Growers with small or steep plots, and crews who treat weeds on river banks, need to spray places that a tractor can't reach and a knapsack takes hours to cover. They want a spraying hexacopter drone that one person can carry from a pickup, fill from a jug and fly over a short strip. It is built to order for single customers, who do their own field repairs, so a damaged limb must come off with hand tools.

It must fold by hand without tools. It may be lifted by its middle with the tank full. Spraying must stop without dripping when switched off. Customers already own chargers for 22.2 V packs.

The maker is a small workshop with welding, printing, sheet cutting, machining and electronics benches, and suppliers of mouldings, castings, coatings, profiles and standard parts.

| Need | Target or limit |
|---|---|
| Yearly volume | 10 |
| Liquid carried | 2 kg, in a 2.3 L tank |
| Take-off mass, full | at most 9 kg |
| Flight supply | 22.2 V, 1,000 W in hover |
| Hover time, full tank | at least 4 min |
| Full thrust | at least 1.6 times take-off weight |
| Spray rate | at least 0.6 L/min |
| Liquid pressure | at most 3 bar |
| Width over turning rotors | at most 1.5 m |
| Standing height | at most 600 mm |
| Folded, seen from above | within 900 x 900 mm |
| Landing | twice take-off weight on one side |
| Knock on a spray outlet | 20 N |
| Surroundings | 5 to 40 °C, spray mist, dust, wet grass |

## Design

**1. Loads first**

I budget 5.2 kg dry with both batteries, so 7.2 kg full. Leads, screws and printed pieces tend to come out heavy, perhaps to 5.85 kg dry, so I size flight for 7.85 kg.

- Hover: 7.85 x 9.81 / (6 x cos 6°) = 12.9 N a rotor.
- Full thrust: 26 N a rotor.
- Landing at the 9 kg limit: 2 x 9 x 9.81 = about 180 N on one skid.

**2. Arms that thrust holds shut**

Three folds are possible. Arms that swing level leave a clamp or detent to hold them in flight. Arms that fold up are opened by thrust: 26 N x 0.332 m = 8.6 N m, or about 200 N on a catch 43 mm from the pin. Arms that fold down are closed by thrust, so I choose those.

The pin lies low in a milled aluminium block. The forked arm sleeve presses on a seat about 29 mm above it, with 8.6 / 0.029 = 300 N. The printed latch carries the arm's weight on the ground: 0.4 kg x 9.81 x 0.3 m / 0.04 m = about 30 N, and twice that in a hard landing.

Four arms fold 85°. The rear pair stops at 75°, clear of the rails and the upright nozzle. All propellers are first turned 15° from crosswise, so that each tip passes over its neighbour's.

The arm is a 25 x 23 mm carbon tube. At the sleeve's mouth it sees 26 x 289 / 435 mm³ = 17 MPa. The arms rise 6°, which costs 0.5% of the lift.

**3. A hub of two thin plates**

A single plate would have to bend under each arm. Two plates with their mid-planes 42 mm apart take the 9 N m at a block as push and pull: 9 / 0.042 = 215 N each. Both are 2 mm phenolic laminate. Carbon laminate would be stiffer, but it conducts, and live boards stand 10 mm above the lower plate. I accept the lower stiffness.

The space between holds the boards, and a hatch on four screws opens the middle of it.

**4. Rotors**

Motors sit about 480 mm from the centre. With 381 mm propellers, neighbouring discs stay about 99 mm apart. A direct-drive outrunner of 380 rpm/V gives 0.025 N m an ampere. Full thrust needs 0.55 N m at 6,700 rpm, so 22 A; 30 A is allowed for seconds. A reducer would add a wearing part to a motor that already has the torque.

Each rotor runs in two shielded 695 bearings. An end screw carries the thrust to the lower one. Two pegs, one in the motor mount and one in its cap, enter the arm tube and set the rotor's axis, which a plain clamp would leave to the fitter's eye.

**5. A long tank under the battery**

A 2.3 L sphere would be 169 mm across with its wall, and would hang 69 mm deeper than a 100 mm capsule and lengthen the legs. The capsule lies fore and aft, so liquid runs forward on a spray run, and a weighted pick-up hose draws from there. Half a tank shifted by 80 mm makes 0.8 N m; the front rotors have 2 x 13 N x 0.416 m = 11 N m in reserve.

Two U-straps hang the tank from two 10 mm carbon rails. They sit 25 and 28 mm outside the hangers, which keeps rail bending low. The battery tray clamps to the same rails.

**6. Legs and skids**

Each leg is a 25 mm carbon tube, splayed 12°. At its upper socket, 180 N x 68 mm / 435 mm³ = 28 MPa. The bracket's bolts run through both plates, with webs between, so both take the leg's moment.

The skid is the more stressed tube. Where the ground meets only its end caps, 90 N x 191 mm / 166 mm³ = 104 MPa. All on one end doubles that, and bends the leg fore and aft with 180 x 208 / 435 = 86 MPa.

**7. Spray line**

Spinning discs would need a motor at every outlet. Four pressure tips at the skid ends need one pump. Each passes 0.17 L/min at 1.4 bar, 0.68 in all. Anti-drip valves open at 0.7 bar, so the pump gives about 2.1 bar plus losses; its bypass opens at 3 bar and the hoses are rated for 6.

The pump has its own 11.1 V pack. That adds 175 g, but a jammed pump can't disturb the flight supply. Customers own chargers for 22.2 V packs, so one for 11.1 V is delivered with the craft. Two hoses cross below the skids and lie on the ground after landing. Bare, they would wear on stony ground, and could burst and throw weedkiller. Each has a polyethylene spiral wrap, 1 mm thick, from barb to barb; a worn one is unwound and renewed by hand, with the hose in place. The inlets of the two right-hand nozzles dip 35°, so that the hoses bend there without folding.

**8. Leads through the hinges**

Each arm's pair passes through block, sleeve and tube, with an S of slack for the 25 mm that folding takes. The block's bush has an 18 mm bore, so the arm's plug passes and a limb comes off whole. Each arm has a 30 A fuse and a 40 A controller. The main plug is rated 150 A against 6 x 22 = 132 A, and serves as isolator.

A short ahead of the arm fuses could set the pack on fire, so a 200 A fuse sits in its plus lead, 17 mm from the pack. Full current for seconds is 6 x 30 = 180 A. At about 3 milliohms a cell, a dead short draws 25.2 / 0.018 = 1,400 A, and the fuse can break 2,000 A.

**Making ten a year**

- Plates, tray floor and motor plates: routed laminate; flat outlines, rounded inside corners.
- Hinge blocks and sleeves: milled 6061, anodised.
- Spacers, motor bases, bells, shafts, pins, nozzle bodies and caps: turned; outside threads get relief grooves.
- Mounts, brackets, hangers, cradles, straps and tees: printed in PA12, with inserts, through-bolts or thread-forming screws.
- Tank: rotation-moulded polyethylene, 2.5 mm wall; two conical bosses draw from one parting.
- Branches: printed in resin, which has no pores to leak.
- Bought: carbon tube, stators, magnets, bearings, propellers, pump, tips, valves, hoses, spiral wrap, electronics other than the power and pump boards.

**Assembly**

1. Press the upper bearing into the motor base, then the balanced rotor with an anvil under the inner ring, then the lower bearing. No press force passes through the balls.
2. Build each arm with its leads, controller and motor.
3. Fit blocks, spacers, boards and main socket to the lower plate.
4. Build the rail carrier, screw it on from above, stand the leg webs in place, then close the roof.
5. Bolt on the leg brackets, pin the arms, fit latches, plug in, close the hatch.
6. Hang the tank with its pump; fit legs, skids, nozzles and hoses, and wrap the cross hoses.
7. Fit avionics and batteries; propellers last.

**Service**

The pump's pack lies across the hatch's edge, so it comes off first, then the hatch. An arm is then freed at its plugs, latch, clip and pin. The strainer and nozzles come apart for cleaning.

**Check against the brief**

- Liquid: met, 2 kg; the tank's inside is 1.91 + 0.40 = 2.3 L.
- Mass: 7.2 kg by budget, 7.85 if heavy; to be weighed. One person can carry that.
- Filling from a jug: not shown. The filler's 20 mm bore leans 55° and lies under a rail; a pouring trial must settle whether a bent funnel, which isn't in the model yet, goes with the craft.
- Hover power: 6 x 0.27 N m x 494 rad/s / 0.8 = 1,000 W at 22.2 V; to be tested.
- Hover time: 5.2 Ah x 22.2 V x 0.8 / 1,000 W = 5.5 min; to be tested.
- Thrust: 155 N / 77 N = 2.0, or 1.75 at 9 kg; to be tested.
- Spray rate: 0.68 L/min by the tips; the pump's 0.7 leaves little margin. To be tested.
- Pressure: not yet held to 3 bar. The bypass only begins to open there and needs more to pass the pump's flow, so it must be set lower, but above 2.1 bar plus losses, and then tested.
- Width: met, about 1,335 mm of 1,500. Height: met, about 525 mm of 600, to a raised blade tip.
- Folded: met, about 735 x 650 mm within 900 x 900.
- Landing: to be tested. With all of it on one skid end, two of the leg bracket's bolts are pulled with 180 x 208 / (2 x 41) = 460 N each. They end in nuts, which press on the bracket with 460 / 17 = 27 MPa; inserts could be drawn out. The bracket's neck is solid and sees 180 x 208 / 2,770 = 14 MPa. A slot through it would save about 5 g a side, but give 180 x 208 / 970 = 39 MPa, which is near the limit of PA12.
- Knock: the feed pipe sees 10 MPa in bending and 3 MPa in twist; bonded joints to be tested.
- Surroundings: boards varnished, bearings shielded, hub open at its sides; to be tested.
- Volume: met; only the tank needs a mould.
- Folding without tools, and a limb off with hand tools: met.
- Lifting by the middle, and no drips after switching off: to be tested.

Weak spots still open: an arm dropped on its fold stop can bring the block to yield. The block's toe needs more metal or a rubber pad before release; until then the arm is lowered by hand. The tank has no drain and is pumped out, which leaves some liquid below the pick-up. Either it gets a drain plug, or the buyer must be asked whether rinsing will do.

design.py (build123d, millimetres) builds the pieces and their assembly, and ends with product, the parts list, where each made piece names the folder of its shop programs. Its other words: bodies: what moves as one, the first standing still; joins: how the copies of a body hold; joints: a tree, each at 0 in the pose drawn; stops: copies that meet at the end of a range; springs: their two ends; cables: drawn only; order: each copy with the way it comes from, and how far; show: about six seconds of the product at work; carries: the load of its use; yearly: how many are made in a year; spec: the ratings, loads, sizes and flows of such a product; drives: what moves each axis; tools: tool points with their payload; balances: it walks, flies, swims or balances. Part 1 of 4:

FILE: design.py
"""Spraying hexacopter: six folding arms, a 2.3 L tank, a diaphragm pump and four nozzles. x is forward, z is up; it is drawn in flight."""
import functools
import math

from build123d import *


# Screws: those without a lock nut are set with thread-locking compound
M3, M3_CLOSE, M3_CLEAR, M4_CLEAR = 3, 3.1, 3.4, 4.5
LEAD_IN, SLIP = 0.5, 0.1  # chamfer at the mouth of a bore, and the play of a tube in its open clamp
INSERT_HOLE, INSERT_L, TAPPING_PILOT = 4, 4, 2.3  # printed pieces take heat-set inserts or thread-forming screws

# Hub
ARM_ANGLES = range(30, 360, 60)
GAP_ANGLES = range(0, 360, 60)
PLATE_T, HUB_GAP, LOWER_Z = 2, 40, 449
DECK_Z = LOWER_Z + PLATE_T
UPPER_Z = DECK_Z + HUB_GAP
ROOF_Z = UPPER_Z + PLATE_T
LOBE_R, LOBE_HALF, FLAT_R, FLAT_HALF = 162, 30, 148, 38
NOTCH_HALF, LOWER_NOTCH_R, UPPER_NOTCH_R, POST_SLOT_R = 17, 141, 143.5, 127.5
ARM_WINDOW = [(52, -9, 5), (85, -13, 5), (85, 13, 5), (52, 9, 5)]
GAP_WINDOW = [(62, -10, 5), (95, -15, 6), (95, 15, 6), (62, 10, 5)]
SPACER_R, SPACER_D, SPACER_THREAD = 138, 6, 8
HATCH_R, HATCH_PLAY, HATCH_SPACER_R, HATCH_SPACER_ANGLES = 78, 0.4, 54, (60, 120, 240, 300)

# Fold: sizes of block and latch run from their own pins
DIHEDRAL, PIN_R, LUG_R = 6, 154, 6
FOLD, REAR_FOLD, REAR_ARMS = 85, 75, (2, 3)  # the rear pair would meet the rails and the upright nozzle beyond
PARK = 15  # for folding, all propellers are turned this far from crosswise, so that each tip passes over its neighbour's
PIN_Z = DECK_Z + LUG_R
PIN_D, PIN_PLAY, CLIP_GROOVE, CLIP_T = 5, 0.04, 3.2, 0.6
AXIS_H = 18  # arm axis above the pin
BLOCK_W, LUG_W, BLOCK_BACK, BLOCK_WEB, BLOCK_FACE, FLANGE_T = 32, 8, -26, -14, -7.6, 5
ROOT_FILLET, TOE_HEEL, TOE_BACK = 3.2, -7, -11.5
BLOCK_SCREWS, REAR_BLOCK_SCREWS = ([(-20, -y), (-20, y)] for y in (11.5, 12.5))  # a rear block fits no other place
BLOCK_WIRE_HOLE, BUSH_BORE, BLOCK_WIRE_Z, WIRE_HOLE = 20, 18, 17, 22  # the arm's XT60 plug passes through the bush
SLEEVE_D, SLEEVE_ROOT, SLEEVE_SHOULDER, SLEEVE_END = 30, -5, 11, 43
FORK_W, FORK_DROP, FORK_GAP, FORK_ROOF, FORK_END, FORK_CORNER = 24, 5.2, 8.3, 8.2, 8, 2.1
TOOTH_W, TOOTH_TOP, TOOTH_END = 7, 27, 1
CROSS_BOLT_X = 30
LATCH_R, LATCH_H, LATCH_OPEN, POST_R, DOWEL_D = 136, 6, 20, 4, 3
LATCH_Z = ROOF_Z + LATCH_H
LATCH_W, LATCH_TAIL, LATCH_NOSE, LATCH_TOP, LATCH_ROOF = 16, -22, 24, 7, 4.5
HOOK_PLAY, HOOK_LEAN, HOOK_DROP = 0.35, 3, -1
SPRING_X, SPRING_D, SPRING_WIRE, SPRING_FREE, SEAT_D, SEAT_DEPTH = -15.5, 8, 0.7, 16, 8.6, 0.8  # 6 N when shut
SPRING_FITTED = LATCH_H + LATCH_ROOF + SEAT_DEPTH

# Arm: x runs along the tube from above the pin
TUBE_D, TUBE_WALL, TUBE_END = 25, 1, 294
CLAMP_START, CLAMP_END, CLAMP_W, CLAMP_H, CLAMP_SPLIT = 252, 298, 32, 31, 0.4
CLAMP_SCREWS = [(x, y) for x in (258, 289) for y in (-17.5, 17.5)]
EAR_D, EAR_TOP, EAR_BOTTOM = 8.5, 5, -8.5
PANEL_X, PANEL = 273.5, (20, 36, 7)
PEG_D, PEG_H = 6, 2  # a peg in each half of the clamp enters the tube, and sets the rotor's axis
MOTOR_X, MOUNT_TOP, MOUNT_BOTTOM, BUMPER_X, BUMPER_TOP, MOUNT_TIP = 332, 3.5, -3, 364, 11, 376
MOTOR_PLATE_T = 3
MOUNT_SIDE = [(299, 23), (320, 30), (345, 30), (BUMPER_X - 0.4, 25)]
PLATE_SCREWS = [(x, y) for x in (305, 358) for y in (-19, 19)]
CHEEK_Y, CHEEK_T, CHEEK = 19, 5, [(289, -8.5), (298, -8.5), (306, -3)]
CHEEK_IN, GUSSET_END = 13.5, 300.5  # under the floor the cheeks run in to the clamp, beside the speed controller
LEAD_SLOT_X, LEAD_SLOT = 351.5, (15, 5)
ESC_X, ESC_SIZE, ESC_TIE_X = 323, (44, 26, 8), 317
TIE_W, TIE_T = 3, 1

# Motor: z runs up from the foot of its base
BASE_D, BASE_T, BASE_PCD, SHOULDER_D = 32, 5, 25, 20
STATOR_Z, STATOR_H, STATOR_D, STATOR_BORE, SLOTS, POLES = 8.5, 8, 49, 17, 18, 24
STATOR_TOP = STATOR_Z + STATOR_H
BEARING_BORE, BEARING_D, BEARING_W, BEARING_LAND = 5, 13, 4, 11  # 695 bearings
WAVE_WASHER, WAVE_GAP, WAVE_H = (7.5, 5.2, 0.2), 0.7, 1
BEARING_Z, BEARING_SEAT = (2, STATOR_TOP - WAVE_GAP - BEARING_W), BEARING_D - 0.01
BELL_D, RING_BORE, AIR_GAP, RING_Z, RIM_Z, BELL_TOP, PROP_Z = 56, 53.6, 0.3, 6, 18.5, 21, 22
BELL_HUB_D, BELL_NOSE_D, BELL_HUB_Z, BELL_WEB_Z, BELL_RIM_BORE, SPOKES, SPOKE_W = 20, 7.6, 17, 19, 50.6, 6, 3.5
BELL_SEAT_D, SHAFT_THREAD, END_WASHER = 5.5, 7, (7, 3.2, 0.5)
COLLAR_D, COLLAR_ROOM, COLLAR_T, PILOT_D, PROP_PITCH = 6.8, 7.2, 1, 4, 12  # propeller seat: 4 mm pilot, two M3 at 12 mm
PROP_HUB_D, PROP_HUB_T, PROP_CAP_D, PROP_CAP_T = 22, 4, 20, 1.5
# Blade stations: radius, chord, thickness, pitch angle, height, sweep
BLADE = [(8, 13, 3.2, 0, 2, 0), (21, 16, 3.4, 7, 2.8, 0), (35, 27, 3.2, 21, 5, -1), (52, 37, 3, 22, 6, -2), (75, 37, 2.7, 17, 6.5, -2),
         (105, 34, 2.3, 14, 8, -1), (135, 29, 1.9, 11, 10, 0), (165, 22, 1.4, 9.5, 12.5, 0), (183, 14, 1, 9, 14, -1), (190.5, 5, 0.6, 9, 14.5, -4)]
BLADE_ANGLES = (-115, -35, 3, -52, -60, -100)

# Landing gear: z runs up the leg from the skid
SKID_Y, SKID_Z, SPLAY, SKID_D, SKID_HALF = 198, 60, 12, 16, 218
LEG_FOOT, LEG_TOP, SOCKET_D, SOCKET_MOUTH, SOCKET_TOP = 9.5, 364, 33, 328, 368
BRACKET_W, BRACKET_T, BRACKET_IN, BRACKET_OUT = 46, 6, 76, 128
BRACKET_X, BRACKET_Y, WEB_D, WEB_T = 18, (84, 116), 8, 3
BRACKET_SCREWS = [(s * BRACKET_X, -y) for s in (-1, 1) for y in BRACKET_Y]
PINCH_X, PINCH_Z, PINCH_HALF, SLIT = 20, 334, 5.5, 1.5
LEG_TAPE_Z, LEG_TAPE_W = 341, 25
TEE_D, TEE_TOP, TEE_SLEEVE_D, TEE_HALF = 31, 42, 25, 17
TEE_BOLT_Z, TEE_SEAT_D, TEE_SLIT_Z, TEE_EAR_Y, TEE_EAR_Z, TEE_EAR_D = 16, 11, 23, 19, 36, 10
SKID_CAP_D, SKID_CAP_L, SKID_CAP_END, SKID_CAP_ROUND, SKID_CAP_GROOVES = 26, 28, 4, 7, (7, 13, 19)

# Rails, tray and flight battery
RAIL_Y, RAIL_Z, RAIL_D, RAIL_X, RAIL_L = 77.5, 397, 10, -14, 296
HANGER_X, HANGER_T, HANGER_SCREWS, GROMMET_D = (-122, 85), 10, (24, 44), 14
CRADLE_X, CRADLE_T, CRADLE_BAR = (-133, -29), 8, 8
EYE_R, EYE_TOP, EYE_BOLT_Z = 7.5, 12, 8
FLOOR_Z, FLOOR_END, FLOOR_W, FLOOR_SCREW_Y, END_SCREW_Y = 371, 32, 90, 38, 25
END_W, END_H, END_SLOT, END_PITCH = 84, 70, (22, 7), (15, 27)
BATTERY_X, BATTERY, BATTERY_STRAP_X = -40, (160, 56, 44), (-75, 5)
STRAP_W, STRAP_T, STRAP_SLOT = 15, 1, (21, 4)

# Tank: its axis is x
TANK_X, TANK_Z, TANK_D, TANK_HALF, DOME, TANK_WALL = -20, 299, 100, 135, 45, 2.5
TANK_STRAP_X, TANK_STRAP_T, TANK_STRAP_WALL = (-147, 113), 9, 5
FILLER_X, FILLER_LEAN, FILLER_SEAT, FILLER_SOCKET = 78, 55, 54, 24  # the mouth looks out to the left, under the rail and clear of the battery
NECK_D, NECK_THREAD, NECK_PITCH, NECK_BORE, NECK_H, NECK_THREAD_L = 32, 27, 2, 20, 40, 12  # filler thread M27 x 2
CAP_D, CAP_DEPTH, CAP_TOP, CAP_GROOVE, CAP_GASKET, CAP_GASKET_GAP = 35, 15, 3, (28.5, 4.15), (28, 18, 4), 3.3
VENT_D, VENT_ROOM, VENT_PATCH = 2, (15, 1), (20, 0.3)  # 1.8 cm2 of membrane pass 0.7 L/min at under 30 mbar
GASKET_T, GASKET_GAP = 1.5, 1.25
OUTLET_X, OUTLET_LEAN, OUTLET_SEAT, OUTLET_D, FEED_R = -117, 25, 53, 30, 105
OUTLET_THREAD, OUTLET_PITCH, OUTLET_THREAD_L = 16.66, 1.337, 10  # pipe thread G3/8, sealed with tape
BOSS_DRAFT, BOSS_ROUND = 18, 3
PICKUP_HOSE, PICKUP_BEND, PICKUP_X, SINKER_D, SINKER_L = (7, 10), 20, 100, 14, 14  # it draws from the front of the floor, where the liquid lies on a spray run
TAPE_W, TAPE_T, TAPE_X, PUMP_TIE_X = 19, 0.4, 33, -12

# Pump and plumbing: cement sockets to ISO 727, 16 x 14 and 12 x 12; hoses 10 x 14 and 7 x 11
PUMP_Z, PUMP_D, PUMP_REAR, PUMP_HEAD_X, PUMP_FRONT, PORT_X, PORT_Y, PORT_Z = 227, 38, -24, 88, 121, 105, 44, 215
BYPASS, BYPASS_Z = (13, 18, 12), 234
PIPE_D, SOCKET_L, SMALL_PIPE_D, SMALL_SOCKET_L, GLUE, WATER_D = 16, 14, 12, 12, 0.1, 8
FITTING_D, ELBOW_LEG, ELBOW_BEND = 20, 23, 11
BIG_HOSE, SMALL_HOSE, BIG_BARB_L, SMALL_BARB_L, BARB_COLLAR, BARB_RIDGE = (10, 14), (7, 11), 21, 15, 3, 0.4
STRAINER_L, WRAP_T = 38, 1
RUN_Y, RUN_Z, WHITE_TEE_X, WHITE_TEE_HALF, WHITE_TEE_STEM = 164, 73, -21, 22, 41
MANIFOLD_X, BRANCH_REACH, FAR_NOZZLE_REACH, PIPE_TIE_X = -3, 150, 240, -210
BRANCH_D, BRANCH_HALF, BRANCH_LEAN, BRANCH_SPOUT, BRANCH_BACK, BRANCH_TIE_X = 21, 25, 25, 19, 54, 17

# Nozzle: z runs toward the tip from the side inlet; cap thread M18 x 1.5
NOZZLE_D, NOZZLE_NOSE, LONG_TAIL, SHORT_TAIL, NOZZLE_WAY = 20, 32, 58, 16, 7
NOZZLE_THREAD, NOZZLE_PITCH, NOZZLE_THREAD_L = 18, 1.5, 9
INLET_SEAT, INLET_W, INLET_BLEND = 4.5, 17, 6.5
VALVE_D, VALVE_L, VALVE_LIFT = 10, 12, 1.5
NUT_D, NUT_DEPTH, NUT_TOP, FLUTES, FLUTE_D, FLUTE_DEPTH, FLUTE_START = 24, 13, 2, 6, 6, 1, 5
TIP_D, TIP_FLANGE_D, TIP_FLANGE_T, TIP_L, TIP_FLATS = 10, 15.5, 2.75, 12, 8
TIP_WAY, TIP_WAY_L, NOTCH_ANGLE, NOTCH_BITE = 4, 9.8, 60, 0.35  # an orifice of 0.23 mm2: 0.17 L/min at 1.4 bar
JET_D, JET_Z, ANVIL_Z, BRIDGE_SPAN = 0.55, 7, 9.5, 7.6
NEAR_NOZZLE_X, NEAR_NOZZLE_OFF, NEAR_NOZZLE_LEAN, SADDLE_X, FAR_NOZZLE_RISE = 170, 26, 45, 140, 12
NEAR_INLET_DIP = 35  # landed, a cross hose levels out on the ground in a bend of three diameters

# Avionics
BOARD_T, BOARD_CORNER, BOARD_HOLE, POST_H, POST_D = 1.6, 3, 3.2, 10, 6
POWER_BOARD, POWER_HOLES = (76, 80), 45
POWER_PAD_X, POWER_PAD_Y, PAD_PAIR, MAIN_PAD, POWER_HEADER = (15, 0, -15), 34, 3.6, (30, 7), (-32, 0)
PUMP_BOARD, PUMP_HOLES, PUMP_BOARD_R, PUMP_BOARD_ANGLE = (28, 62), 54, 114, 300
PUMP_PADS = {"battery": [(9, 10), (9, 17)], "pump": [(-9, -10), (-9, -17)], "signal": [(-9, 14)]}
DAMPERS, DAMPER_HOLE, DAMPER_H, SHELF = [(x, y) for x in (-32, 32) for y in (-28, 28)], 6, 5, (78, 70)
CONTROLLER, SOCKET_PITCH = (70, 44, 12), 11
COMPASS, COMPASS_X = (30, 30, 8), -113
MAIN_X, MAIN_BODY, MAIN_SOCKET_H, MAIN_PLUG_H, MAIN_EARS, MAIN_FLANGE_T = 70, (13, 27), 14, 22, 37, 2.5
XA_PITCH, XA_DEPTH, XA_H = 2.5, 6.4, 11.5  # JST XA
SHELF_Z = ROOF_Z + DAMPER_H
RECEIVER, RECEIVER_R, RECEIVER_ANGLE = (24, 40, 14), 117, 235
PACK_AT, PACK, PACK_STRAP_X = (94, -20.5), (102, 34, 26), (62, 104)
BUTTON_R, BUTTON_ANGLE, BUTTON_D = 110, 120, 7
BOOM_ANGLE, BOOM_SIDE, BOOM_START, BOOM_END, BOOM, BOOM_SCREWS = 150, 58, 56, 251, (12, 6), (62, 112)
SENSOR_R, SENSOR, SENSOR_SCREWS, HOLDER_T = 240, (20, 46, 14), (-5.5, 5.5), 2
CAPACITOR_D, CAPACITOR_L, CAPACITOR_AT = 16, 25, (0, 21, 14)

LOW = (Align.CENTER, Align.CENTER, Align.MIN)
HIGH = (Align.CENTER, Align.CENTER, Align.MAX)


def polar(r, angle, side=0):
    """The point r along a direction and side to its left."""
    a = math.radians(angle)
    return (r * math.cos(a) - side * math.sin(a), r * math.sin(a) + side * math.cos(a))


def facing(at, z, x=None):
    return Location(Plane(at, x_dir=x, z_dir=z))


def outline(corners, plane=Plane.XY):
    """A sketch through corners (x, y) or (x, y, radius)."""
    points, ends = [Vector(*c[:2]) for c in corners], []
    with BuildSketch(plane) as sketch:
        with BuildLine():
            for k, (point, corner) in enumerate(zip(points, corners)):
                if len(corner) == 2:
                    ends.append((point, point))
                    continue
                back, on = (points[k - 1] - point).normalized(), (points[(k + 1) % len(points)] - point).normalized()
                half, radius = math.radians(back.get_angle(on)) / 2, corner[2]
                ends.append((point + back * (radius / math.tan(half)), point + on * (radius / math.tan(half))))
                ThreePointArc(ends[-1][0], point + (back + on).normalized() * (radius / math.sin(half) - radius), ends[-1][1])
            for (_, start), (end, _) in zip(ends, ends[1:] + ends[:1]):
                Line(start, end)
        make_face()
    return sketch.sketch


def turned(profile):
    """The half section (radius, z) of a round piece."""
    return outline(profile, Plane.XZ)


def rod(at, along, d, length, mode=Mode.ADD):
    add(Solid.make_cylinder(d / 2, length, Plane(at, z_dir=along)), mode=mode)


def bore(at, along, d, depth):
    rod(at, along, d, depth, Mode.SUBTRACT)


def lead_in(at, along, d):
    """A chamfer at the mouth of a bore."""
    add(Solid.make_cone(d / 2 + LEAD_IN, d / 2 - LEAD_IN, 2 * LEAD_IN, Plane(at, z_dir=along)), mode=Mode.SUBTRACT)


def blind_thread(at, along, depth):
    """An M3 thread, with its tap drill 2 mm deeper."""
    bore(at, along, M3, depth)
    bore(at, along, 2.5, depth + 2)


def tangent(point, radius):
    """Where a line from point touches a circle about the origin, passing it on the left."""
    return polar(radius, math.degrees(math.atan2(point[1], point[0]) - math.acos(radius / math.hypot(*point))))


def both_sides(half):
    """An outline from its half at positive x."""
    return half + [(-c[0], *c[1:]) for c in reversed(half)]


def two_circles(r0, r1, distance, plane):
    """The taut outline round a circle at the origin and one at distance along x."""
    a = math.degrees(math.acos((r0 - r1) / distance))
    (x0, y0), (x1, y1) = polar(r0, a), polar(r1, a)
    with BuildSketch(plane) as sketch:
        with BuildLine():
            ThreePointArc((x0, y0), (-r0, 0), (x0, -y0))
            Line((x0, -y0), (distance + x1, -y1))
            ThreePointArc((distance + x1, -y1), (distance + r1, 0), (distance + x1, y1))
            Line((distance + x1, y1), (x0, y0))
        make_face()
    return sketch.sketch


def ring(outer, inner, height):
    with BuildPart() as part:
        Cylinder(outer / 2, height, align=LOW)
        Cylinder(inner / 2, height, align=LOW, mode=Mode.SUBTRACT)
    return part.part


def rounded_box(size, radius):
    with BuildPart() as part:
        Box(*size, align=LOW)
        fillet(part.edges(), radius)
    return part.part


# ---------------------------------------------------------------- hub

BLOCK_HOLES = [polar(PIN_R + u, a, v) for k, a in enumerate(ARM_ANGLES) for u, v in (REAR_BLOCK_SCREWS if k in REAR_ARMS else BLOCK_SCREWS)]
SPACER_HOLES = [polar(SPACER_R, a) for a in GAP_ANGLES]
HATCH_HOLES = [polar(HATCH_SPACER_R, a) for a in HATCH_SPACER_ANGLES]
MAIN_HOLES = [(MAIN_X, s * MAIN_EARS / 2) for s in (-1, 1)]
BUTTON_AT = polar(BUTTON_R, BUTTON_ANGLE)
HANGER_HOLES = [(x, s * y) for x in HANGER_X for s in (1, -1) for y in HANGER_SCREWS]
BRACKET_HOLES = [(s * x, s * y) for s in (1, -1) for x, y in BRACKET_SCREWS]
BOOM_HOLES = [polar(u, BOOM_ANGLE, BOOM_SIDE) for u in BOOM_SCREWS]
POWER_BOARD_HOLES = [(x * POWER_HOLES / 2, y * POWER_HOLES / 2) for x in (-1, 1) for y in (-1, 1)]
POST_HOLES = POWER_BOARD_HOLES + [polar(PUMP_BOARD_R, PUMP_BOARD_ANGLE, s * PUMP_HOLES / 2) for s in (-1, 1)]
SPRING_SEATS = [polar(LATCH_R + SPRING_X, a) for a in ARM_ANGLES]


def turned_to(corners, angle):
    return [(*polar(c[0], angle, c[1]), *c[2:]) for c in corners]


def hub_outline(notch):
    """Six lobes, each with the notch whose right half is given from the rim inward."""
    half = [(*polar(FLAT_R, -30, FLAT_HALF), 6), (LOBE_R, -LOBE_HALF, 5), (LOBE_R, -NOTCH_HALF, 2), *notch]
    lobe = half + [(u, -v, r) for u, v, r in reversed(half)]
    return outline([c for a in ARM_ANGLES for c in turned_to(lobe, a)])


def make_lower_plate():
    with BuildPart() as part:
        extrude(hub_outline([(LOWER_NOTCH_R, -NOTCH_HALF, 2.5)]), PLATE_T, dir=(0, 0, 1))
        for a in GAP_ANGLES[1:]:
            extrude(outline(turned_to(GAP_WINDOW, a)), PLATE_T, both=True, mode=Mode.SUBTRACT)
        with BuildSketch():
            with Locations((MAIN_X, 0)):
                RectangleRounded(MAIN_BODY[0] + 0.4, MAIN_BODY[1] + 0.4, 2.2)
        extrude(amount=PLATE_T, mode=Mode.SUBTRACT)
        with Locations(BLOCK_HOLES):
            Hole(M3_CLOSE / 2)
        with Locations(SPACER_HOLES + HATCH_HOLES + HANGER_HOLES + BRACKET_HOLES + BOOM_HOLES + POST_HOLES + MAIN_HOLES):
            Hole(M3_CLEAR / 2)
    return part.part


def hatch_outline(play=0):
    return outline([(*polar((HATCH_R - play) / math.cos(math.radians(30)), a), 6 - play) for a in GAP_ANGLES])


def roof_windows():
    """They lie across the seam of roof and hatch, so that no lead is threaded through either. The rear pack strap's other side goes through one."""
    side = PACK[1] / 2 + STRAP_T / 2
    with BuildSketch() as sketch:
        for window, angles in ((ARM_WINDOW, ARM_ANGLES), (GAP_WINDOW, GAP_ANGLES[1:])):
            for a in angles:
                add(outline(turned_to(window, a)))
        with Locations([(x, PACK_AT[1] + side) for x in PACK_STRAP_X] + [(PACK_STRAP_X[1], PACK_AT[1] - side)]):
            SlotOverall(*STRAP_SLOT)
    return sketch.sketch


def make_upper_plate():
    slot = LUG_W / 2 + 0.3
    with BuildPart() as part:
        extrude(hub_outline([(UPPER_NOTCH_R, -NOTCH_HALF, 2.5), (UPPER_NOTCH_R, -slot, 0.5), (POST_SLOT_R, -slot, 2)]), PLATE_T, dir=(0, 0, 1))
        extrude(hatch_outline(), PLATE_T, both=True, mode=Mode.SUBTRACT)
        extrude(roof_windows(), PLATE_T, both=True, mode=Mode.SUBTRACT)
        with Locations(BLOCK_HOLES):
            Hole(M3_CLOSE / 2)
        with Locations(SPACER_HOLES + BRACKET_HOLES):
            Hole(M3_CLEAR / 2)
        with Locations(BUTTON_AT):
            Hole(BUTTON_D / 2 + 0.1)
        for x, y in SPRING_SEATS:
            bore((x, y, PLATE_T), (0, 0, -1), SEAT_D, SEAT_DEPTH)
    return part.part


def make_hatch():
    """The middle of the roof. Four screws free it, with the flight controller, and lay open the fuses and the arms' plugs."""
    with BuildPart() as part:
        extrude(hatch_outline(HATCH_PLAY), PLATE_T, dir=(0, 0, 1))
        extrude(roof_windows(), PLATE_T, both=True, mode=Mode.SUBTRACT)
        with Locations(HATCH_HOLES):
            Hole(M3_CLEAR / 2)
        with Locations(DAMPERS):
            Hole(DAMPER_HOLE / 2)
    return part.part


def make_hub_spacer():
    with BuildPart() as part:
        Cylinder(SPACER_D / 2, HUB_GAP, align=LOW)
        chamfer(part.edges().filter_by(GeomType.CIRCLE), 0.3)
        blind_thread((0, 0, 0), (0, 0, 1), SPACER_THREAD)
        blind_thread((0, 0, HUB_GAP), (0, 0, -1), SPACER_THREAD)
    return part.part


def hinge_block_profile(fold):
    """About the fold pin. The upper part of its face leans with the arm and takes the thrust; its toe, flush with the hub's underside, stops the folded fork."""
    low, top, lean = -LUG_R, HUB_GAP - LUG_R, math.radians(DIHEDRAL)
    seat = SLEEVE_ROOT / math.cos(lean)
    post_x, post_z = LATCH_R - PIN_R, LATCH_Z - PIN_Z
    folded = math.radians(fold - DIHEDRAL)
    toe = [((-FORK_DROP - z * math.cos(folded)) / math.sin(folded), z) for z in (low - PLATE_T, low)]
    body = [(BLOCK_BACK, low), (TOE_BACK, low, ROOT_FILLET), (TOE_HEEL, low - PLATE_T), *toe, (BLOCK_FACE, low, ROOT_FILLET), (BLOCK_FACE, (seat - BLOCK_FACE) / math.tan(lean)), (seat - top * math.tan(lean), top), (BLOCK_BACK, top),
            (BLOCK_BACK, top - FLANGE_T), (BLOCK_WEB, top - FLANGE_T, 3.5), (BLOCK_WEB, low + FLANGE_T, 3.5), (BLOCK_BACK, low + FLANGE_T)]
    touch = tangent((-toe[0][0], toe[0][1]), LUG_R)
    lug = [(BLOCK_FACE - 1, low), toe[0], (-touch[0], touch[1]), (0, LUG_R), (BLOCK_FACE, LUG_R, ROOT_FILLET), (BLOCK_FACE, LUG_R + 4), (BLOCK_FACE - 1, LUG_R + 4)]
    post = [(post_x + x, z, *r) for x, z, *r in both_sides([(POST_R + 3.5, top - 1), (POST_R + 3.5, top), (POST_R, top, ROOT_FILLET), (POST_R, post_z)])]
    with BuildPart() as part:
        extrude(outline(body, Plane.XZ), BLOCK_W / 2, both=True)
        extrude(outline(lug, Plane.XZ), LUG_W / 2, both=True)
        extrude(outline(post, Plane.XZ), LUG_W / 2, both=True)
        for x, z, radius, hole in ((0, 0, LUG_R, PIN_D), (post_x, post_z, POST_R, DOWEL_D)):
            rod((x, -LUG_W / 2, z), (0, 1, 0), 2 * radius, LUG_W)
            bore((x, -LUG_W / 2, z), (0, 1, 0), hole, LUG_W)
            for s in (-1, 1):
                lead_in((x, s * LUG_W / 2, z), (0, -s, 0), hole)
    return part.part


def hinge_block(fold, screws):
    with BuildPart() as part:
        add(hinge_block_profile(fold))
        bore((BLOCK_WEB - 4, 0, BLOCK_WIRE_Z), (1, 0, 0), BLOCK_WIRE_HOLE, 13)
        for x, y in screws:
            bore((x, y, -LUG_R), (0, 0, 1), M3, HUB_GAP)
    return part.part


def make_hinge_block():
    return hinge_block(FOLD, BLOCK_SCREWS)


def make_rear_hinge_block():
    return hinge_block(REAR_FOLD, REAR_BLOCK_SCREWS)


def sleeve_root(tooth):
    """The section of the sleeve's root: the fork's stock below, and with or without the latch's tooth above."""
    drop, radius = -AXIS_H - FORK_DROP, SLEEVE_D / 2
    with BuildSketch() as sketch:
        Circle(radius)
        Rectangle(FORK_W, -drop, align=(Align.CENTER, Align.MAX))
        if tooth:
            Rectangle(TOOTH_W, TOOTH_TOP, align=(Align.CENTER, Align.MIN))
        fillet([v for v in sketch.vertices() if abs(math.hypot(v.X, v.Y) - radius) < 0.01 and abs(v.Y) > 1], ROOT_FILLET)
    return sketch.sketch


def make_arm_sleeve():
    drop, radius = -AXIS_H - FORK_DROP, SLEEVE_D / 2
    root, mouth = Plane.YZ.offset(SLEEVE_ROOT), FORK_GAP / 2 + LEAD_IN
    with BuildPart() as part:
        extrude(root * sleeve_root(True), TOOTH_END - SLEEVE_ROOT, dir=(1, 0, 0))
        extrude(Plane.YZ.offset(TOOTH_END) * sleeve_root(False), SLEEVE_SHOULDER - TOOTH_END, dir=(1, 0, 0))
        rod((SLEEVE_SHOULDER, 0, 0), (1, 0, 0), SLEEVE_D, SLEEVE_END - SLEEVE_SHOULDER)
        extrude(outline(both_sides([(FORK_GAP / 2, drop - 1), (FORK_GAP / 2, FORK_ROOF - AXIS_H, FORK_CORNER)]), root), FORK_END - SLEEVE_ROOT, dir=(1, 0, 0), mode=Mode.SUBTRACT)
        bore((SLEEVE_SHOULDER, 0, 0), (1, 0, 0), TUBE_D + GLUE, SLEEVE_END)
        bore((SLEEVE_ROOT, 0, 0), (1, 0, 0), WIRE_HOLE, SLEEVE_END)
        extrude(outline([(SLEEVE_ROOT, -mouth), (SLEEVE_ROOT + mouth, 0), (SLEEVE_ROOT, mouth)]), -drop, dir=(0, 0, -1), mode=Mode.SUBTRACT)
        chamfer(part.faces().sort_by(Axis.X)[-1].edges(), 0.4)
        bore((0, -FORK_W / 2, -AXIS_H), (0, 1, 0), PIN_D, FORK_W)
        lead_in((0, -FORK_W / 2, -AXIS_H), (0, 1, 0), PIN_D)
        bore((CROSS_BOLT_X, 0, -radius), (0, 0, 1), M3_CLEAR, SLEEVE_D)
    return part.part


PIN_GROOVE_Z = FORK_W + 0.2
PIN_SHANK = (PIN_D - PIN_PLAY) / 2
PIN_PROFILE = [(0, -1.5), (3.4, -1.5), (3.7, -1.2), (3.7, 0), (PIN_SHANK, 0), (PIN_SHANK, FORK_W + 2.1), (PIN_SHANK - 0.4, FORK_W + 2.5), (0, FORK_W + 2.5)]


def make_hinge_pin():
    with BuildPart() as part:
        revolve(turned(PIN_PROFILE), Axis.Z)
        with Locations((0, 0, PIN_GROOVE_Z)):
            add(ring(2 * PIN_D, CLIP_GROOVE, CLIP_T + 0.05), mode=Mode.SUBTRACT)
    return part.part


def make_latch():
    """About its dowel. Shut, its toe stands on the plate; pressed open, its heel does. The tooth bears on the hook above the dowel's line, and so pulls it shut."""
    a = math.radians(LATCH_OPEN)
    heel = (-LATCH_TAIL * math.sin(a) - LATCH_H) / math.cos(a)
    tooth_x, tooth_z = polar(TOOTH_END, DIHEDRAL, AXIS_H + TOOTH_TOP)

    def hook(z, land=0):
        return (PIN_R - LATCH_R + tooth_x + HOOK_PLAY + land + (PIN_Z - LATCH_Z + tooth_z - z) * math.tan(math.radians(HOOK_LEAN)), z)
    side = [(LATCH_TAIL, heel), (-3, -4.6), (1, -5.6), (3, -LATCH_H), (6, -LATCH_H), (10, HOOK_DROP), hook(HOOK_DROP, 1.5), (LATCH_NOSE, 4.5),
            (LATCH_NOSE - 2, LATCH_TOP), (LATCH_TAIL + 10, LATCH_TOP), (LATCH_TAIL + 4, LATCH_TOP + 1.5), (LATCH_TAIL, LATCH_TOP + 1.5, 1.5)]
    with BuildPart() as part:
        extrude(outline(side, Plane.XZ), LATCH_W / 2, both=True)
        extrude(outline([(-8, -8), hook(-8), hook(LATCH_ROOF), (-8, LATCH_ROOF)], Plane.XZ), LUG_W / 2 + 0.3, both=True, mode=Mode.SUBTRACT)
        bore((SPRING_X, 0, LATCH_ROOF), (0, 0, -1), SPRING_D + 2.4, 12)
        bore((0, -LATCH_W / 2, 0), (0, 1, 0), DOWEL_D + 0.2, LATCH_W)
    return part.part


def make_latch_spring():
    return ring(SPRING_D, SPRING_D - 2 * SPRING_WIRE, SPRING_FITTED)


# ---------------------------------------------------------------- arm

def tube(d, start, end):
    with BuildPart() as part:
        rod((start, 0, 0), (1, 0, 0), d, end - start)
        bore((start, 0, 0), (1, 0, 0), d - 2 * TUBE_WALL, end - start)
    return part.part


def make_arm_tube():
    with BuildPart() as part:
        add(tube(TUBE_D, SLEEVE_SHOULDER, TUBE_END))
        for x, d in ((CROSS_BOLT_X, M3_CLEAR), (PANEL_X, PEG_D + SLIP)):
            bore((x, 0, -TUBE_D), (0, 0, 1), d, 2 * TUBE_D)
    return part.part


def mount_side(side):
    return [(x, -y, *r) for x, y, *r in side] + side[::-1]


def clamp_half(way, ear):
    """The half of the eight-sided tube clamp above (1) or below (-1) the axis, with ears to the height given."""
    def section(x, less):
        w, h = CLAMP_W / 2 - less, CLAMP_H / 2 - less
        return outline(both_sides([(w, way * CLAMP_SPLIT), (w, way * (h - 7)), (w - 7, way * h)]), Plane.YZ.offset(x))
    with BuildPart() as part:
        loft([section(CLAMP_START, 1), section(CLAMP_START + 3, 0), section(CLAMP_END - 5, 0), section(CLAMP_END, 2.5)], ruled=True)
        for x, y in CLAMP_SCREWS:
            rod((x, y, way * CLAMP_SPLIT), (0, 0, way), EAR_D, abs(ear) - CLAMP_SPLIT)
        length, width, height = PANEL
        extrude(outline(both_sides([(width / 2, way * CLAMP_SPLIT), (width / 2, way * (height - 1)), (CLAMP_W / 2 - 1, way * (height + 2))]), Plane.YZ.offset(PANEL_X)), length / 2, both=True)
        bore((CLAMP_START, 0, 0), (1, 0, 0), TUBE_D, TUBE_END - CLAMP_START)
        rod((PANEL_X, 0, way * (TUBE_D / 2 - PEG_H)), (0, 0, way), PEG_D, PEG_H + 1)
        chamfer(part.faces().filter_by(Plane.XY).sort_by_distance((PANEL_X, 0, way * (TUBE_D / 2 - PEG_H)))[0].edges(), LEAD_IN)
    return part.part


def make_motor_mount():
    with BuildPart() as part:
        add(clamp_half(-1, EAR_BOTTOM))
        floor = Plane.XY.offset(MOUNT_BOTTOM)
        extrude(outline(mount_side([(TUBE_END, 18), (CLAMP_END + 2, 22)]), floor), -MOUNT_BOTTOM - CLAMP_SPLIT, dir=(0, 0, 1))
        extrude(outline(mount_side([(*c, 3) for c in MOUNT_SIDE[:-1]] + [MOUNT_SIDE[-1], (BUMPER_X, 25)]), floor), MOUNT_TOP - MOUNT_BOTTOM, dir=(0, 0, 1))
        for y in (-CHEEK_Y, CHEEK_Y):
            extrude(outline([(CHEEK[0][0], -CLAMP_SPLIT), *CHEEK, (CHEEK[-1][0], MOUNT_TOP), (TUBE_END, MOUNT_TOP), (TUBE_END, -CLAMP_SPLIT)], Plane.XZ.offset(y)), CHEEK_T / 2, both=True)
            extrude(outline([(CHEEK[0][0], MOUNT_BOTTOM), *CHEEK], Plane.XZ.offset(-y)), CHEEK_Y - CHEEK_IN, dir=(0, -y, 0))
        extrude(outline([(TUBE_END, MOUNT_BOTTOM), (TUBE_END, EAR_BOTTOM), (CLAMP_END, EAR_BOTTOM), (GUSSET_END, MOUNT_BOTTOM)], Plane.XZ), CHEEK_Y, both=True)
        loft([outline(mount_side([(BUMPER_X, 25 - less), (BUMPER_X + 4, 24 - less), (MOUNT_TIP - less, 12)]), Plane.XY.offset(z))
              for z, less in ((MOUNT_BOTTOM, 0), (BUMPER_TOP - 3, 0), (BUMPER_TOP, 2.5))], ruled=True)
        with BuildSketch():  # room for the motor's screw heads and the tie
            with Locations((MOTOR_X - 2, 0)):
                RectangleRounded(34, 31, 3)
        extrude(amount=MOUNT_TOP, mode=Mode.SUBTRACT)
        with BuildSketch():
            with Locations((LEAD_SLOT_X, 0)):
                SlotOverall(*LEAD_SLOT, rotation=90)
            with Locations([(ESC_TIE_X, s * (ESC_SIZE[1] + TIE_T) / 2) for s in (-1, 1)]):
                Rectangle(TIE_W + 1, TIE_T + 1)
        extrude(amount=MOUNT_TOP, both=True, mode=Mode.SUBTRACT)
        extrude(outline(both_sides([(7, -10.4, 2), (7.5, MOUNT_BOTTOM, 2.5)]), Plane.YZ.offset(TUBE_END)), GUSSET_END - TUBE_END, dir=(1, 0, 0), mode=Mode.SUBTRACT)
        for x, y in PLATE_SCREWS:
            bore((x, y, MOUNT_TOP), (0, 0, -1), INSERT_HOLE, MOUNT_TOP - MOUNT_BOTTOM)
        for x, y in CLAMP_SCREWS:
            bore((x, y, 0), (0, 0, -1), TAPPING_PILOT, CLAMP_H)
    return part.part


def make_mount_cap():
    with BuildPart() as part:
        add(clamp_half(1, EAR_TOP))
        for x, y in CLAMP_SCREWS:
            bore((x, y, 0), (0, 0, 1), M3_CLEAR, EAR_TOP)
            bore((x, y, EAR_TOP), (0, 0, 1), 6, CLAMP_H)
    return part.part


BASE_HOLES = [polar(BASE_PCD / 2, a) for a in range(45, 360, 90)]
MOTOR_HOLES = [(MOTOR_X + x, y) for x, y in BASE_HOLES]


def make_motor_plate():
    with BuildPart() as part:
        extrude(outline(mount_side([(*c, 3) for c in MOUNT_SIDE])), MOTOR_PLATE_T, dir=(0, 0, 1))
        with BuildSketch():
            with Locations((LEAD_SLOT_X, 0)):
                SlotOverall(*LEAD_SLOT, rotation=90)
            with Locations((MOTOR_X, 0)):
                Circle(5)
        extrude(amount=MOTOR_PLATE_T, mode=Mode.SUBTRACT)
        with Locations(MOTOR_HOLES + PLATE_SCREWS):
            Hole(M3_CLEAR / 2)
    return part.part


# ---------------------------------------------------------------- motor and propeller

BASE_OUTSIDE = [(BASE_D / 2, 0), (BASE_D / 2, BASE_T - 0.5), (BASE_D / 2 - 0.5, BASE_T), (SHOULDER_D / 2, BASE_T), (SHOULDER_D / 2, STATOR_Z),
                (STATOR_BORE / 2 - 0.02, STATOR_Z), (STATOR_BORE / 2 - 0.02, STATOR_TOP - 0.4), (STATOR_BORE / 2 - 0.4, STATOR_TOP)]
BASE_TOP_SEAT = [(BEARING_D / 2 + 0.3, STATOR_TOP), (BEARING_SEAT / 2, STATOR_TOP - 0.3), (BEARING_SEAT / 2, BEARING_Z[1]), (BEARING_LAND / 2, BEARING_Z[1])]
BASE_LOW_SEAT = [(BEARING_D / 2 + 0.3, 0), (BEARING_SEAT / 2, 0.3), (BEARING_SEAT / 2, BEARING_Z[0] + BEARING_W), (BEARING_LAND / 2, BEARING_Z[0] + BEARING_W)]


def make_motor_base():
    with BuildPart() as part:
        revolve(turned(BASE_OUTSIDE + BASE_TOP_SEAT + BASE_LOW_SEAT[::-1]), Axis.Z)
        with Locations(BASE_HOLES):
            Hole(M3 / 2)
    return part.part


def make_stator_core():
    with BuildPart() as part:
        with BuildSketch(Plane.XY.offset(STATOR_Z)):
            Circle(STATOR_D / 2)
            Circle(STATOR_D / 2 - 1.2, mode=Mode.SUBTRACT)
            with PolarLocations(STATOR_D / 2, SLOTS, start_angle=180 / SLOTS):
                Rectangle(4, 1.8, mode=Mode.SUBTRACT)
            with PolarLocations(17.5, SLOTS):
                Rectangle(12.6, 2.4)
            Circle(12)
            Circle(STATOR_BORE / 2, mode=Mode.SUBTRACT)
        extrude(amount=STATOR_H)
    return part.part


def make_stator_winding():
    """A coil round each tooth, joined underneath by the phase links."""
    def coil(r, width):
        with BuildSketch(Plane.YZ.offset(r)) as sketch:
            with Locations((0, STATOR_Z + STATOR_H / 2)):
                RectangleRounded(width, STATOR_H + 3.6, 1.8)
        return sketch.sketch
    with BuildPart() as one:
        loft([coil(12.6, 4), coil(22.6, 6.8)], ruled=True)
        with Locations((17.5, 0, STATOR_Z)):
            Box(12, 2.4, STATOR_H, align=LOW, mode=Mode.SUBTRACT)
    with BuildPart() as part:
        with PolarLocations(0, SLOTS):
            add(one.part)
        with Locations((0, 0, STATOR_Z - 2.6)):
            add(ring(42, 36, 1.4))
    return part.part


def make_magnet_ring():
    with BuildPart() as part:
        with BuildSketch(Plane.XY.offset(STATOR_Z)):
            Circle(RING_BORE / 2 - 0.02)
            Circle(STATOR_D / 2 + AIR_GAP, mode=Mode.SUBTRACT)
            with PolarLocations(STATOR_D / 2, POLES):
                Rectangle(3.6, 1, mode=Mode.SUBTRACT)
        extrude(amount=STATOR_H)
    return part.part


def make_flux_ring():
    with BuildPart() as part:
        with Locations((0, 0, RING_Z)):
            add(ring(BELL_D, RING_BORE, RIM_Z - RING_Z))
    return part.part


BELL_BORE = BELL_SEAT_D - 0.03
SPIGOT_R = RING_BORE / 2 - 0.02
BELL_UNDER = [(SPIGOT_R - 0.3, STATOR_TOP), (SPIGOT_R, STATOR_TOP + 0.3), (SPIGOT_R, RIM_Z), (BELL_D / 2, RIM_Z)]
BELL_OVER = [(BELL_HUB_D / 2, PROP_Z), (BELL_HUB_D / 2 + 1, BELL_TOP), (BELL_D / 2 - 1, BELL_TOP), (BELL_D / 2, BELL_TOP - 1)]
PROP_HOLES = [(s * PROP_PITCH / 2, 0) for s in (-1, 1)]


def make_motor_bell():
    with BuildPart() as part:
        revolve(turned([(0, STATOR_TOP), *BELL_UNDER, *BELL_OVER[::-1], (0, PROP_Z)]), Axis.Z)
        for inner, top in ((BELL_NOSE_D, BELL_HUB_Z), (BELL_HUB_D, BELL_WEB_Z)):
            with Locations((0, 0, STATOR_TOP)):
                add(ring(BELL_RIM_BORE, inner, top - STATOR_TOP), mode=Mode.SUBTRACT)
        with BuildSketch(Plane.XY.offset(STATOR_TOP)) as windows:
            Circle(BELL_RIM_BORE / 2 - 0.8)
            Circle(BELL_HUB_D / 2 + 2, mode=Mode.SUBTRACT)
            with PolarLocations(BELL_D / 4, SPOKES):
                Rectangle(BELL_D / 2, SPOKE_W, mode=Mode.SUBTRACT)
            fillet(windows.vertices(), 2.2)
        extrude(amount=PROP_Z, mode=Mode.SUBTRACT)
        bore((0, 0, STATOR_TOP), (0, 0, 1), BELL_BORE, PROP_Z)
        bore((0, 0, PROP_Z), (0, 0, -1), COLLAR_ROOM, COLLAR_T)
        with Locations(PROP_HOLES):
            Hole(M3 / 2)
    return part.part


SHAFT_END, SHAFT_TOP = BEARING_Z[0], PROP_Z + PROP_HUB_T + PROP_CAP_T
SHAFT_LOW = [(BEARING_BORE / 2 - 0.3, SHAFT_END), (BEARING_BORE / 2, SHAFT_END + 0.3), (BEARING_BORE / 2, STATOR_TOP), (BELL_SEAT_D / 2, STATOR_TOP + LEAD_IN),
             (BELL_SEAT_D / 2, PROP_Z - COLLAR_T), (COLLAR_D / 2, PROP_Z - COLLAR_T)]
SHAFT_HIGH = [(PILOT_D / 2 - 0.4, SHAFT_TOP), (PILOT_D / 2 - 0.02, SHAFT_TOP - 0.4), (PILOT_D / 2 - 0.02, PROP_Z - 0.1), (COLLAR_D / 2, PROP_Z - 0.1)]


def make_motor_shaft():
    """Its bearing seats pass freely through the bell. A screw in its end carries the thrust to the lower bearing."""
    with BuildPart() as part:
        revolve(turned([(0, SHAFT_END), *SHAFT_LOW, *SHAFT_HIGH[::-1], (0, SHAFT_TOP)]), Axis.Z)
        blind_thread((0, 0, SHAFT_END), (0, 0, 1), SHAFT_THREAD)
    return part.part


def make_wave_washer():
    """Between the bell and the upper bearing, drawn 0.15 into each. It takes up the scatter of the stack and preloads both bearings."""
    outer, inner, thick = WAVE_WASHER
    step, rise = (outer + inner) / 8, (WAVE_H - thick) / 2
    with BuildPart() as part:
        with BuildSketch(Plane.XZ):
            with BuildLine():
                for z in (-thick / 2, thick / 2):
                    for k in range(-2, 3):
                        ThreePointArc(((k - 0.5) * step, z), (k * step, z + rise * (-1) ** k), ((k + 0.5) * step, z))
                for x in (-2.5 * step, 2.5 * step):
                    Line((x, -thick / 2), (x, thick / 2))
            make_face()
        extrude(amount=outer, both=True)
        Cylinder(outer / 2, 2 * WAVE_H, mode=Mode.INTERSECT)
        Hole(inner / 2)
    return part.part


def aerofoil(r, chord, thick, pitch, height, sweep):
    plane = Plane((r, sweep, height), x_dir=(0, *polar(1, pitch)), z_dir=(1, 0, 0))
    camber = 0.04 * chord * (pitch > 0)
    back, belly = ([(chord * (0.5 - s), 4 * camber * s * (1 - s) + way * thick * t) for s, t in ((0.08, 0.36), (0.3, 0.5), (0.65, 0.35))] for way in (1, -1))
    with BuildSketch(plane) as sketch:
        with BuildLine():
            Spline((chord / 2, 0), *back, (-chord / 2, 0))
            Spline((-chord / 2, 0), *belly[::-1], (chord / 2, 0))
        make_face()
    return sketch.sketch


@functools.cache
def make_propeller_ccw():
    with BuildPart() as blade:
        loft([aerofoil(*station) for station in BLADE])
    with BuildPart() as part:
        Cylinder(PROP_HUB_D / 2, PROP_HUB_T, align=LOW)
        with PolarLocations(0, 2):
            add(blade.part)
        Hole(PILOT_D / 2, 10)
        with Locations(PROP_HOLES):
            Hole(1.55, 10)
    return part.part


def make_propeller_cw():
    with BuildPart() as part:
        add(make_propeller_ccw())
        mirror(about=Plane.XZ, mode=Mode.REPLACE)
    return part.part


def make_propeller_cap():
    with BuildPart() as part:
        Cylinder(PROP_CAP_D / 2, PROP_CAP_T, align=LOW)
        Hole(PILOT_D / 2 + 0.1)
        with Locations(PROP_HOLES):
            Hole(M3_CLEAR / 2)
    return part.part


# ---------------------------------------------------------------- landing gear

RIGHT_LEG = Pos(0, -SKID_Y, SKID_Z) * Rot(-SPLAY, 0, 0)
TEE_SEAT = TEE_D / 2 + 0.3

def make_leg_bracket():
    """The right one, about the middle of the hub's underside."""
    leg = Plane(Pos(0, 0, -LOWER_Z) * RIGHT_LEG)
    at = leg.from_local_coords
    with BuildPart() as part:
        with BuildSketch(leg.offset(SOCKET_TOP)):
            RectangleRounded(26, 26, 4)
        extrude(amount=40)
        split(bisect_by=Plane.XY, keep=Keep.BOTTOM)
        with BuildSketch():
            with Locations((0, -(BRACKET_IN + BRACKET_OUT) / 2)):
                RectangleRounded(BRACKET_W, BRACKET_OUT - BRACKET_IN, 5)
        extrude(amount=-BRACKET_T)
        extrude(outline([(-BRACKET_IN, -BRACKET_T), (-110, -BRACKET_T), (-112, -33), (-105, -33)], Plane.YZ), 3, both=True)
        rod(at((0, 0, SOCKET_MOUTH)), leg.z_dir, SOCKET_D, SOCKET_TOP - SOCKET_MOUTH)
        with BuildSketch(Plane(at((0, 0, PINCH_Z)), x_dir=leg.x_dir, z_dir=leg.y_dir)):
            with Locations((PINCH_X / 2 + 3, 0)):
                SlotOverall(PINCH_X + 4, 10)
        extrude(amount=PINCH_HALF, both=True)
        bore(at((0, 0, SOCKET_MOUTH)), leg.z_dir, TUBE_D + SLIP, LEG_TOP - SOCKET_MOUTH)
        lead_in(at((0, 0, SOCKET_MOUTH)), leg.z_dir, TUBE_D + SLIP)
        with BuildSketch(leg.offset(SOCKET_MOUTH)):
            Rectangle(30, SLIT, align=(Align.MIN, Align.CENTER))
        extrude(amount=28, mode=Mode.SUBTRACT)
        bore(at((PINCH_X, -PINCH_HALF, PINCH_Z)), leg.y_dir, M3_CLEAR, 2 * PINCH_HALF)
        for x, y in BRACKET_SCREWS:
            bore((x, y, 0), (0, 0, -1), M3_CLEAR, BRACKET_T)
    return part.part


def make_leg_web():
    """Stands between the plates on a bracket's bolts, so that both plates take the leg's moment."""
    with BuildPart() as part:
        with BuildSketch():
            with Locations((0, -sum(BRACKET_Y) / 2)):
                Rectangle(WEB_T, BRACKET_Y[1] - BRACKET_Y[0])
            with Locations([(0, -y) for y in BRACKET_Y]):
                Circle(WEB_D / 2)
                Circle(M3_CLEAR / 2, mode=Mode.SUBTRACT)
        extrude(amount=HUB_GAP)
    return part.part


def make_leg():
    with BuildPart() as part:
        add(tube(TUBE_D, LEG_FOOT, LEG_TOP))
        bore((TEE_BOLT_Z, -TUBE_D, 0), (0, 1, 0), M4_CLEAR, 2 * TUBE_D)
    return part.part


def make_skid():
    return tube(SKID_D, -SKID_HALF, SKID_HALF)


def make_tee():
    """A closed sleeve for the skid under a socket for the leg, which is bolted through and pinched on the outboard side."""
    with BuildPart() as part:
        rod((-TEE_HALF, 0, 0), (1, 0, 0), TEE_SLEEVE_D, 2 * TEE_HALF)
        revolve(turned([(0, 0), (TEE_SLEEVE_D / 2 - 1, 0), (TEE_D / 2, LEG_FOOT - 1), (TEE_D / 2, TEE_TOP - 1), (TEE_D / 2 - 1, TEE_TOP), (0, TEE_TOP)]), Axis.Z)
        rod((0, -TEE_SEAT, TEE_BOLT_Z), (0, 1, 0), TEE_SEAT_D, 2 * TEE_SEAT)
        with BuildSketch(Plane.YZ):
            SlotCenterPoint((-TEE_EAR_Y / 2, TEE_EAR_Z), (-TEE_EAR_Y, TEE_EAR_Z), TEE_EAR_D)
        extrude(amount=PINCH_HALF, both=True)
        bore((-TEE_HALF, 0, 0), (1, 0, 0), SKID_D + GLUE, 2 * TEE_HALF)
        bore((0, 0, LEG_FOOT), (0, 0, 1), TUBE_D + SLIP, TEE_TOP)
        for s in (-1, 1):
            lead_in((s * TEE_HALF, 0, 0), (-s, 0, 0), SKID_D + GLUE)
        lead_in((0, 0, TEE_TOP), (0, 0, -1), TUBE_D + SLIP)
        with Locations((0, 0, TEE_SLIT_Z)):
            Box(SLIT, TEE_D, TEE_TOP, align=(Align.CENTER, Align.MAX, Align.MIN), mode=Mode.SUBTRACT)
        bore((0, -TEE_SEAT, TEE_BOLT_Z), (0, 1, 0), M4_CLEAR, 2 * TEE_SEAT)
        bore((-PINCH_HALF, -TEE_EAR_Y, TEE_EAR_Z), (1, 0, 0), M3_CLEAR, 2 * PINCH_HALF)
    return part.part


SKID_CAP_GROOVE, SKID_CAP_BORE = (2, 1.5), SKID_D - 0.5
SKID_CAP_MOUTH = [(SKID_CAP_D / 2 - 1.5, 0), (SKID_CAP_D / 2, 1.5)]


def make_skid_cap():
    width, depth = SKID_CAP_GROOVE
    with BuildPart() as part:
        revolve(turned([(0, 0), *SKID_CAP_MOUTH, (SKID_CAP_D / 2, SKID_CAP_L, SKID_CAP_ROUND), (0, SKID_CAP_L)]), Axis.Z)
        for z in SKID_CAP_GROOVES:
            with Locations((0, 0, z - width / 2)):
                add(ring(SKID_CAP_D + 2, SKID_CAP_D - 2 * depth, width), mode=Mode.SUBTRACT)
        bore((0, 0, 0), (0, 0, 1), SKID_CAP_BORE, SKID_CAP_L - SKID_CAP_END)
    return part.part


# ---------------------------------------------------------------- rails and battery tray

def make_rail():
    return tube(RAIL_D, -RAIL_L / 2, RAIL_L / 2)


def make_rail_hanger():
    """The left one, about the middle of the hub's underside."""
    z = RAIL_Z - LOWER_Z
    with BuildPart() as part:
        extrude(outline([(18, 0), (51, 0), (RAIL_Y + 6, z + 5), (RAIL_Y - 6, z - 3), (37, -8, 3), (18, -8, 2)], Plane.YZ), HANGER_T / 2, both=True)
        rod((-HANGER_T / 2, RAIL_Y, z), (1, 0, 0), GROMMET_D + 6, HANGER_T)
        bore((-HANGER_T / 2, RAIL_Y, z), (1, 0, 0), GROMMET_D, HANGER_T)
        for y in HANGER_SCREWS:
            bore((0, y, 0), (0, 0, -1), INSERT_HOLE, INSERT_L + 2)
    return part.part


def rail_eyes(z, thickness):
    """A slit eye for each rail at height z, drawn shut by a bolt above the rail."""
    for y in (-RAIL_Y, RAIL_Y):
        bore((-thickness / 2, y, z), (1, 0, 0), RAIL_D + SLIP, thickness)
        for s in (-1, 1):
            lead_in((s * thickness / 2, y, z), (-s, 0, 0), RAIL_D + SLIP)
        extrude(outline(both_sides([(SLIT / 2, 0), (SLIT / 2, EYE_TOP)]), Plane((0, y, z), x_dir=(0, 1, 0), z_dir=(1, 0, 0))), thickness / 2, both=True, mode=Mode.SUBTRACT)
        bore((0, y - EYE_R, z + EYE_BOLT_Z), (0, 1, 0), M3_CLEAR, 2 * EYE_R)


def make_tray_cradle():
    """About the middle of the tray floor's underside."""
    z, w = RAIL_Z - FLOOR_Z, FLOOR_W / 2
    with BuildPart() as part:
        extrude(outline(both_sides([(w + 7, -CRADLE_BAR, 6), (RAIL_Y + EYE_R, z - 8, 5), (RAIL_Y + EYE_R, z + EYE_TOP, 1), (RAIL_Y - EYE_R, z + EYE_TOP, 1),
                                    (RAIL_Y - EYE_R, z - 7, 3), (w + 3, 0, 2)]), Plane.YZ), CRADLE_T / 2, both=True)
        rail_eyes(z, CRADLE_T)
        for s in (-1, 1):
            bore((0, s * FLOOR_SCREW_Y, 0), (0, 0, -1), INSERT_HOLE, CRADLE_BAR)
            bore((-CRADLE_T / 2, s * END_SCREW_Y, -CRADLE_BAR / 2), (1, 0, 0), INSERT_HOLE, CRADLE_T)
    return part.part


FLOOR_START = CRADLE_X[0] - CRADLE_T / 2
FLOOR_HOLES = [(x, s * FLOOR_SCREW_Y) for x in CRADLE_X for s in (-1, 1)]
END_HOLES = [(s * END_SCREW_Y, CRADLE_BAR / 2) for s in (-1, 1)]


def make_tray_floor():
    with BuildPart() as part:
        with BuildSketch():
            with Locations((FLOOR_START, 0)):
                RectangleRounded(FLOOR_END - FLOOR_START, FLOOR_W, 3, align=(Align.MIN, Align.CENTER))
            with Locations([(x, s * (BATTERY[1] + STRAP_T) / 2) for x in BATTERY_STRAP_X for s in (-1, 1)]):
                SlotOverall(*STRAP_SLOT, mode=Mode.SUBTRACT)
            with Locations((-103, 0), (-56, 0), (0, 0)):
                RectangleRounded(32, 34, 6, mode=Mode.SUBTRACT)
        extrude(amount=PLATE_T)
        with Locations(FLOOR_HOLES):
            Hole(M3_CLEAR / 2)
    return part.part


def make_tray_end():
    with BuildPart() as part:
        with BuildSketch():
            RectangleRounded(END_W, END_H, 5, align=(Align.CENTER, Align.MIN))
            with Locations((0, END_H / 2 + 4)):
                with GridLocations(*END_PITCH, 5, 2):
                    SlotOverall(*END_SLOT, rotation=90, mode=Mode.SUBTRACT)
        extrude(amount=PLATE_T)
        with Locations(END_HOLES):
            Hole(M3_CLEAR / 2)
    return part.part


# ---------------------------------------------------------------- tank

FILLER = Pos(FILLER_X - TANK_X, 0, 0) * Rot(-FILLER_LEAN, 0, 0)
OUTLET = Pos(OUTLET_X - TANK_X, 0, 0) * Rot(180 - OUTLET_LEAN, 0, 0)


def capsule(less):
    """The plan of the tank, less a wall."""
    with BuildSketch() as sketch:
        Rectangle(2 * TANK_HALF, TANK_D - 2 * less)
        with Locations((-TANK_HALF, 0), (TANK_HALF, 0)):
            Ellipse(DOME - less, TANK_D / 2 - less)
    return sketch.sketch


def tank_section(less):
    radius = TANK_D / 2 - less
    with BuildSketch() as sketch:
        with BuildLine():
            EllipticalCenterArc((TANK_HALF, 0), DOME - less, radius, start_angle=0, arc_size=90)
            EllipticalCenterArc((-TANK_HALF, 0), DOME - less, radius, start_angle=90, arc_size=90)
            Line((-TANK_HALF, radius), (TANK_HALF, radius))
            Line((-TANK_HALF - DOME + less, 0), (TANK_HALF + DOME - less, 0))
        make_face()
    return sketch.sketch


BOSSES = [(FILLER, FILLER_SEAT, NECK_D, FILLER_SOCKET), (OUTLET, OUTLET_SEAT, OUTLET_D, PIPE_D)]  # place, height, face, hole


def tank_form(less):
    """The tank as a solid, less a wall. Its two bosses are cones, so that both draw from one parting."""
    slope = math.radians(BOSS_DRAFT)
    with BuildPart() as part:
        revolve(tank_section(less), Axis.X)
        for place, seat, face, _ in BOSSES:
            rim = face / 2 + 1 - less * (1 / math.cos(slope) - math.tan(slope))
            section = turned([(0, TANK_D / 3), (rim + (seat - less - TANK_D / 3) * math.tan(slope), TANK_D / 3), (rim, seat - less, BOSS_ROUND - less), (0, seat - less)])
            revolve(place * section, Axis(place))
    return part.part


def make_tank():
    with BuildPart() as part:
        add(tank_form(0))
        add(tank_form(TANK_WALL), mode=Mode.SUBTRACT)
        for place, seat, _, hole in BOSSES:
            bore(place.position, Plane(place).z_dir, hole, seat)
    return part.part


NECK_RELIEF, SPIGOT_L = (NECK_THREAD - 3, 3), 4
NECK_SPIGOT = [(FILLER_SOCKET / 2 - 0.5, -SPIGOT_L), (FILLER_SOCKET / 2 - GLUE, 0.4 - SPIGOT_L), (FILLER_SOCKET / 2 - GLUE, 0), (NECK_D / 2, 0)]
NECK_SHOULDER = NECK_H - NECK_THREAD_L - NECK_RELIEF[1]
NECK_OUTSIDE = [(NECK_THREAD / 2 - 1.3, NECK_H), (NECK_THREAD / 2, NECK_H - 0.35), (NECK_THREAD / 2, NECK_SHOULDER), (NECK_D / 2 - 1, NECK_SHOULDER), (NECK_D / 2, NECK_SHOULDER - 1)]
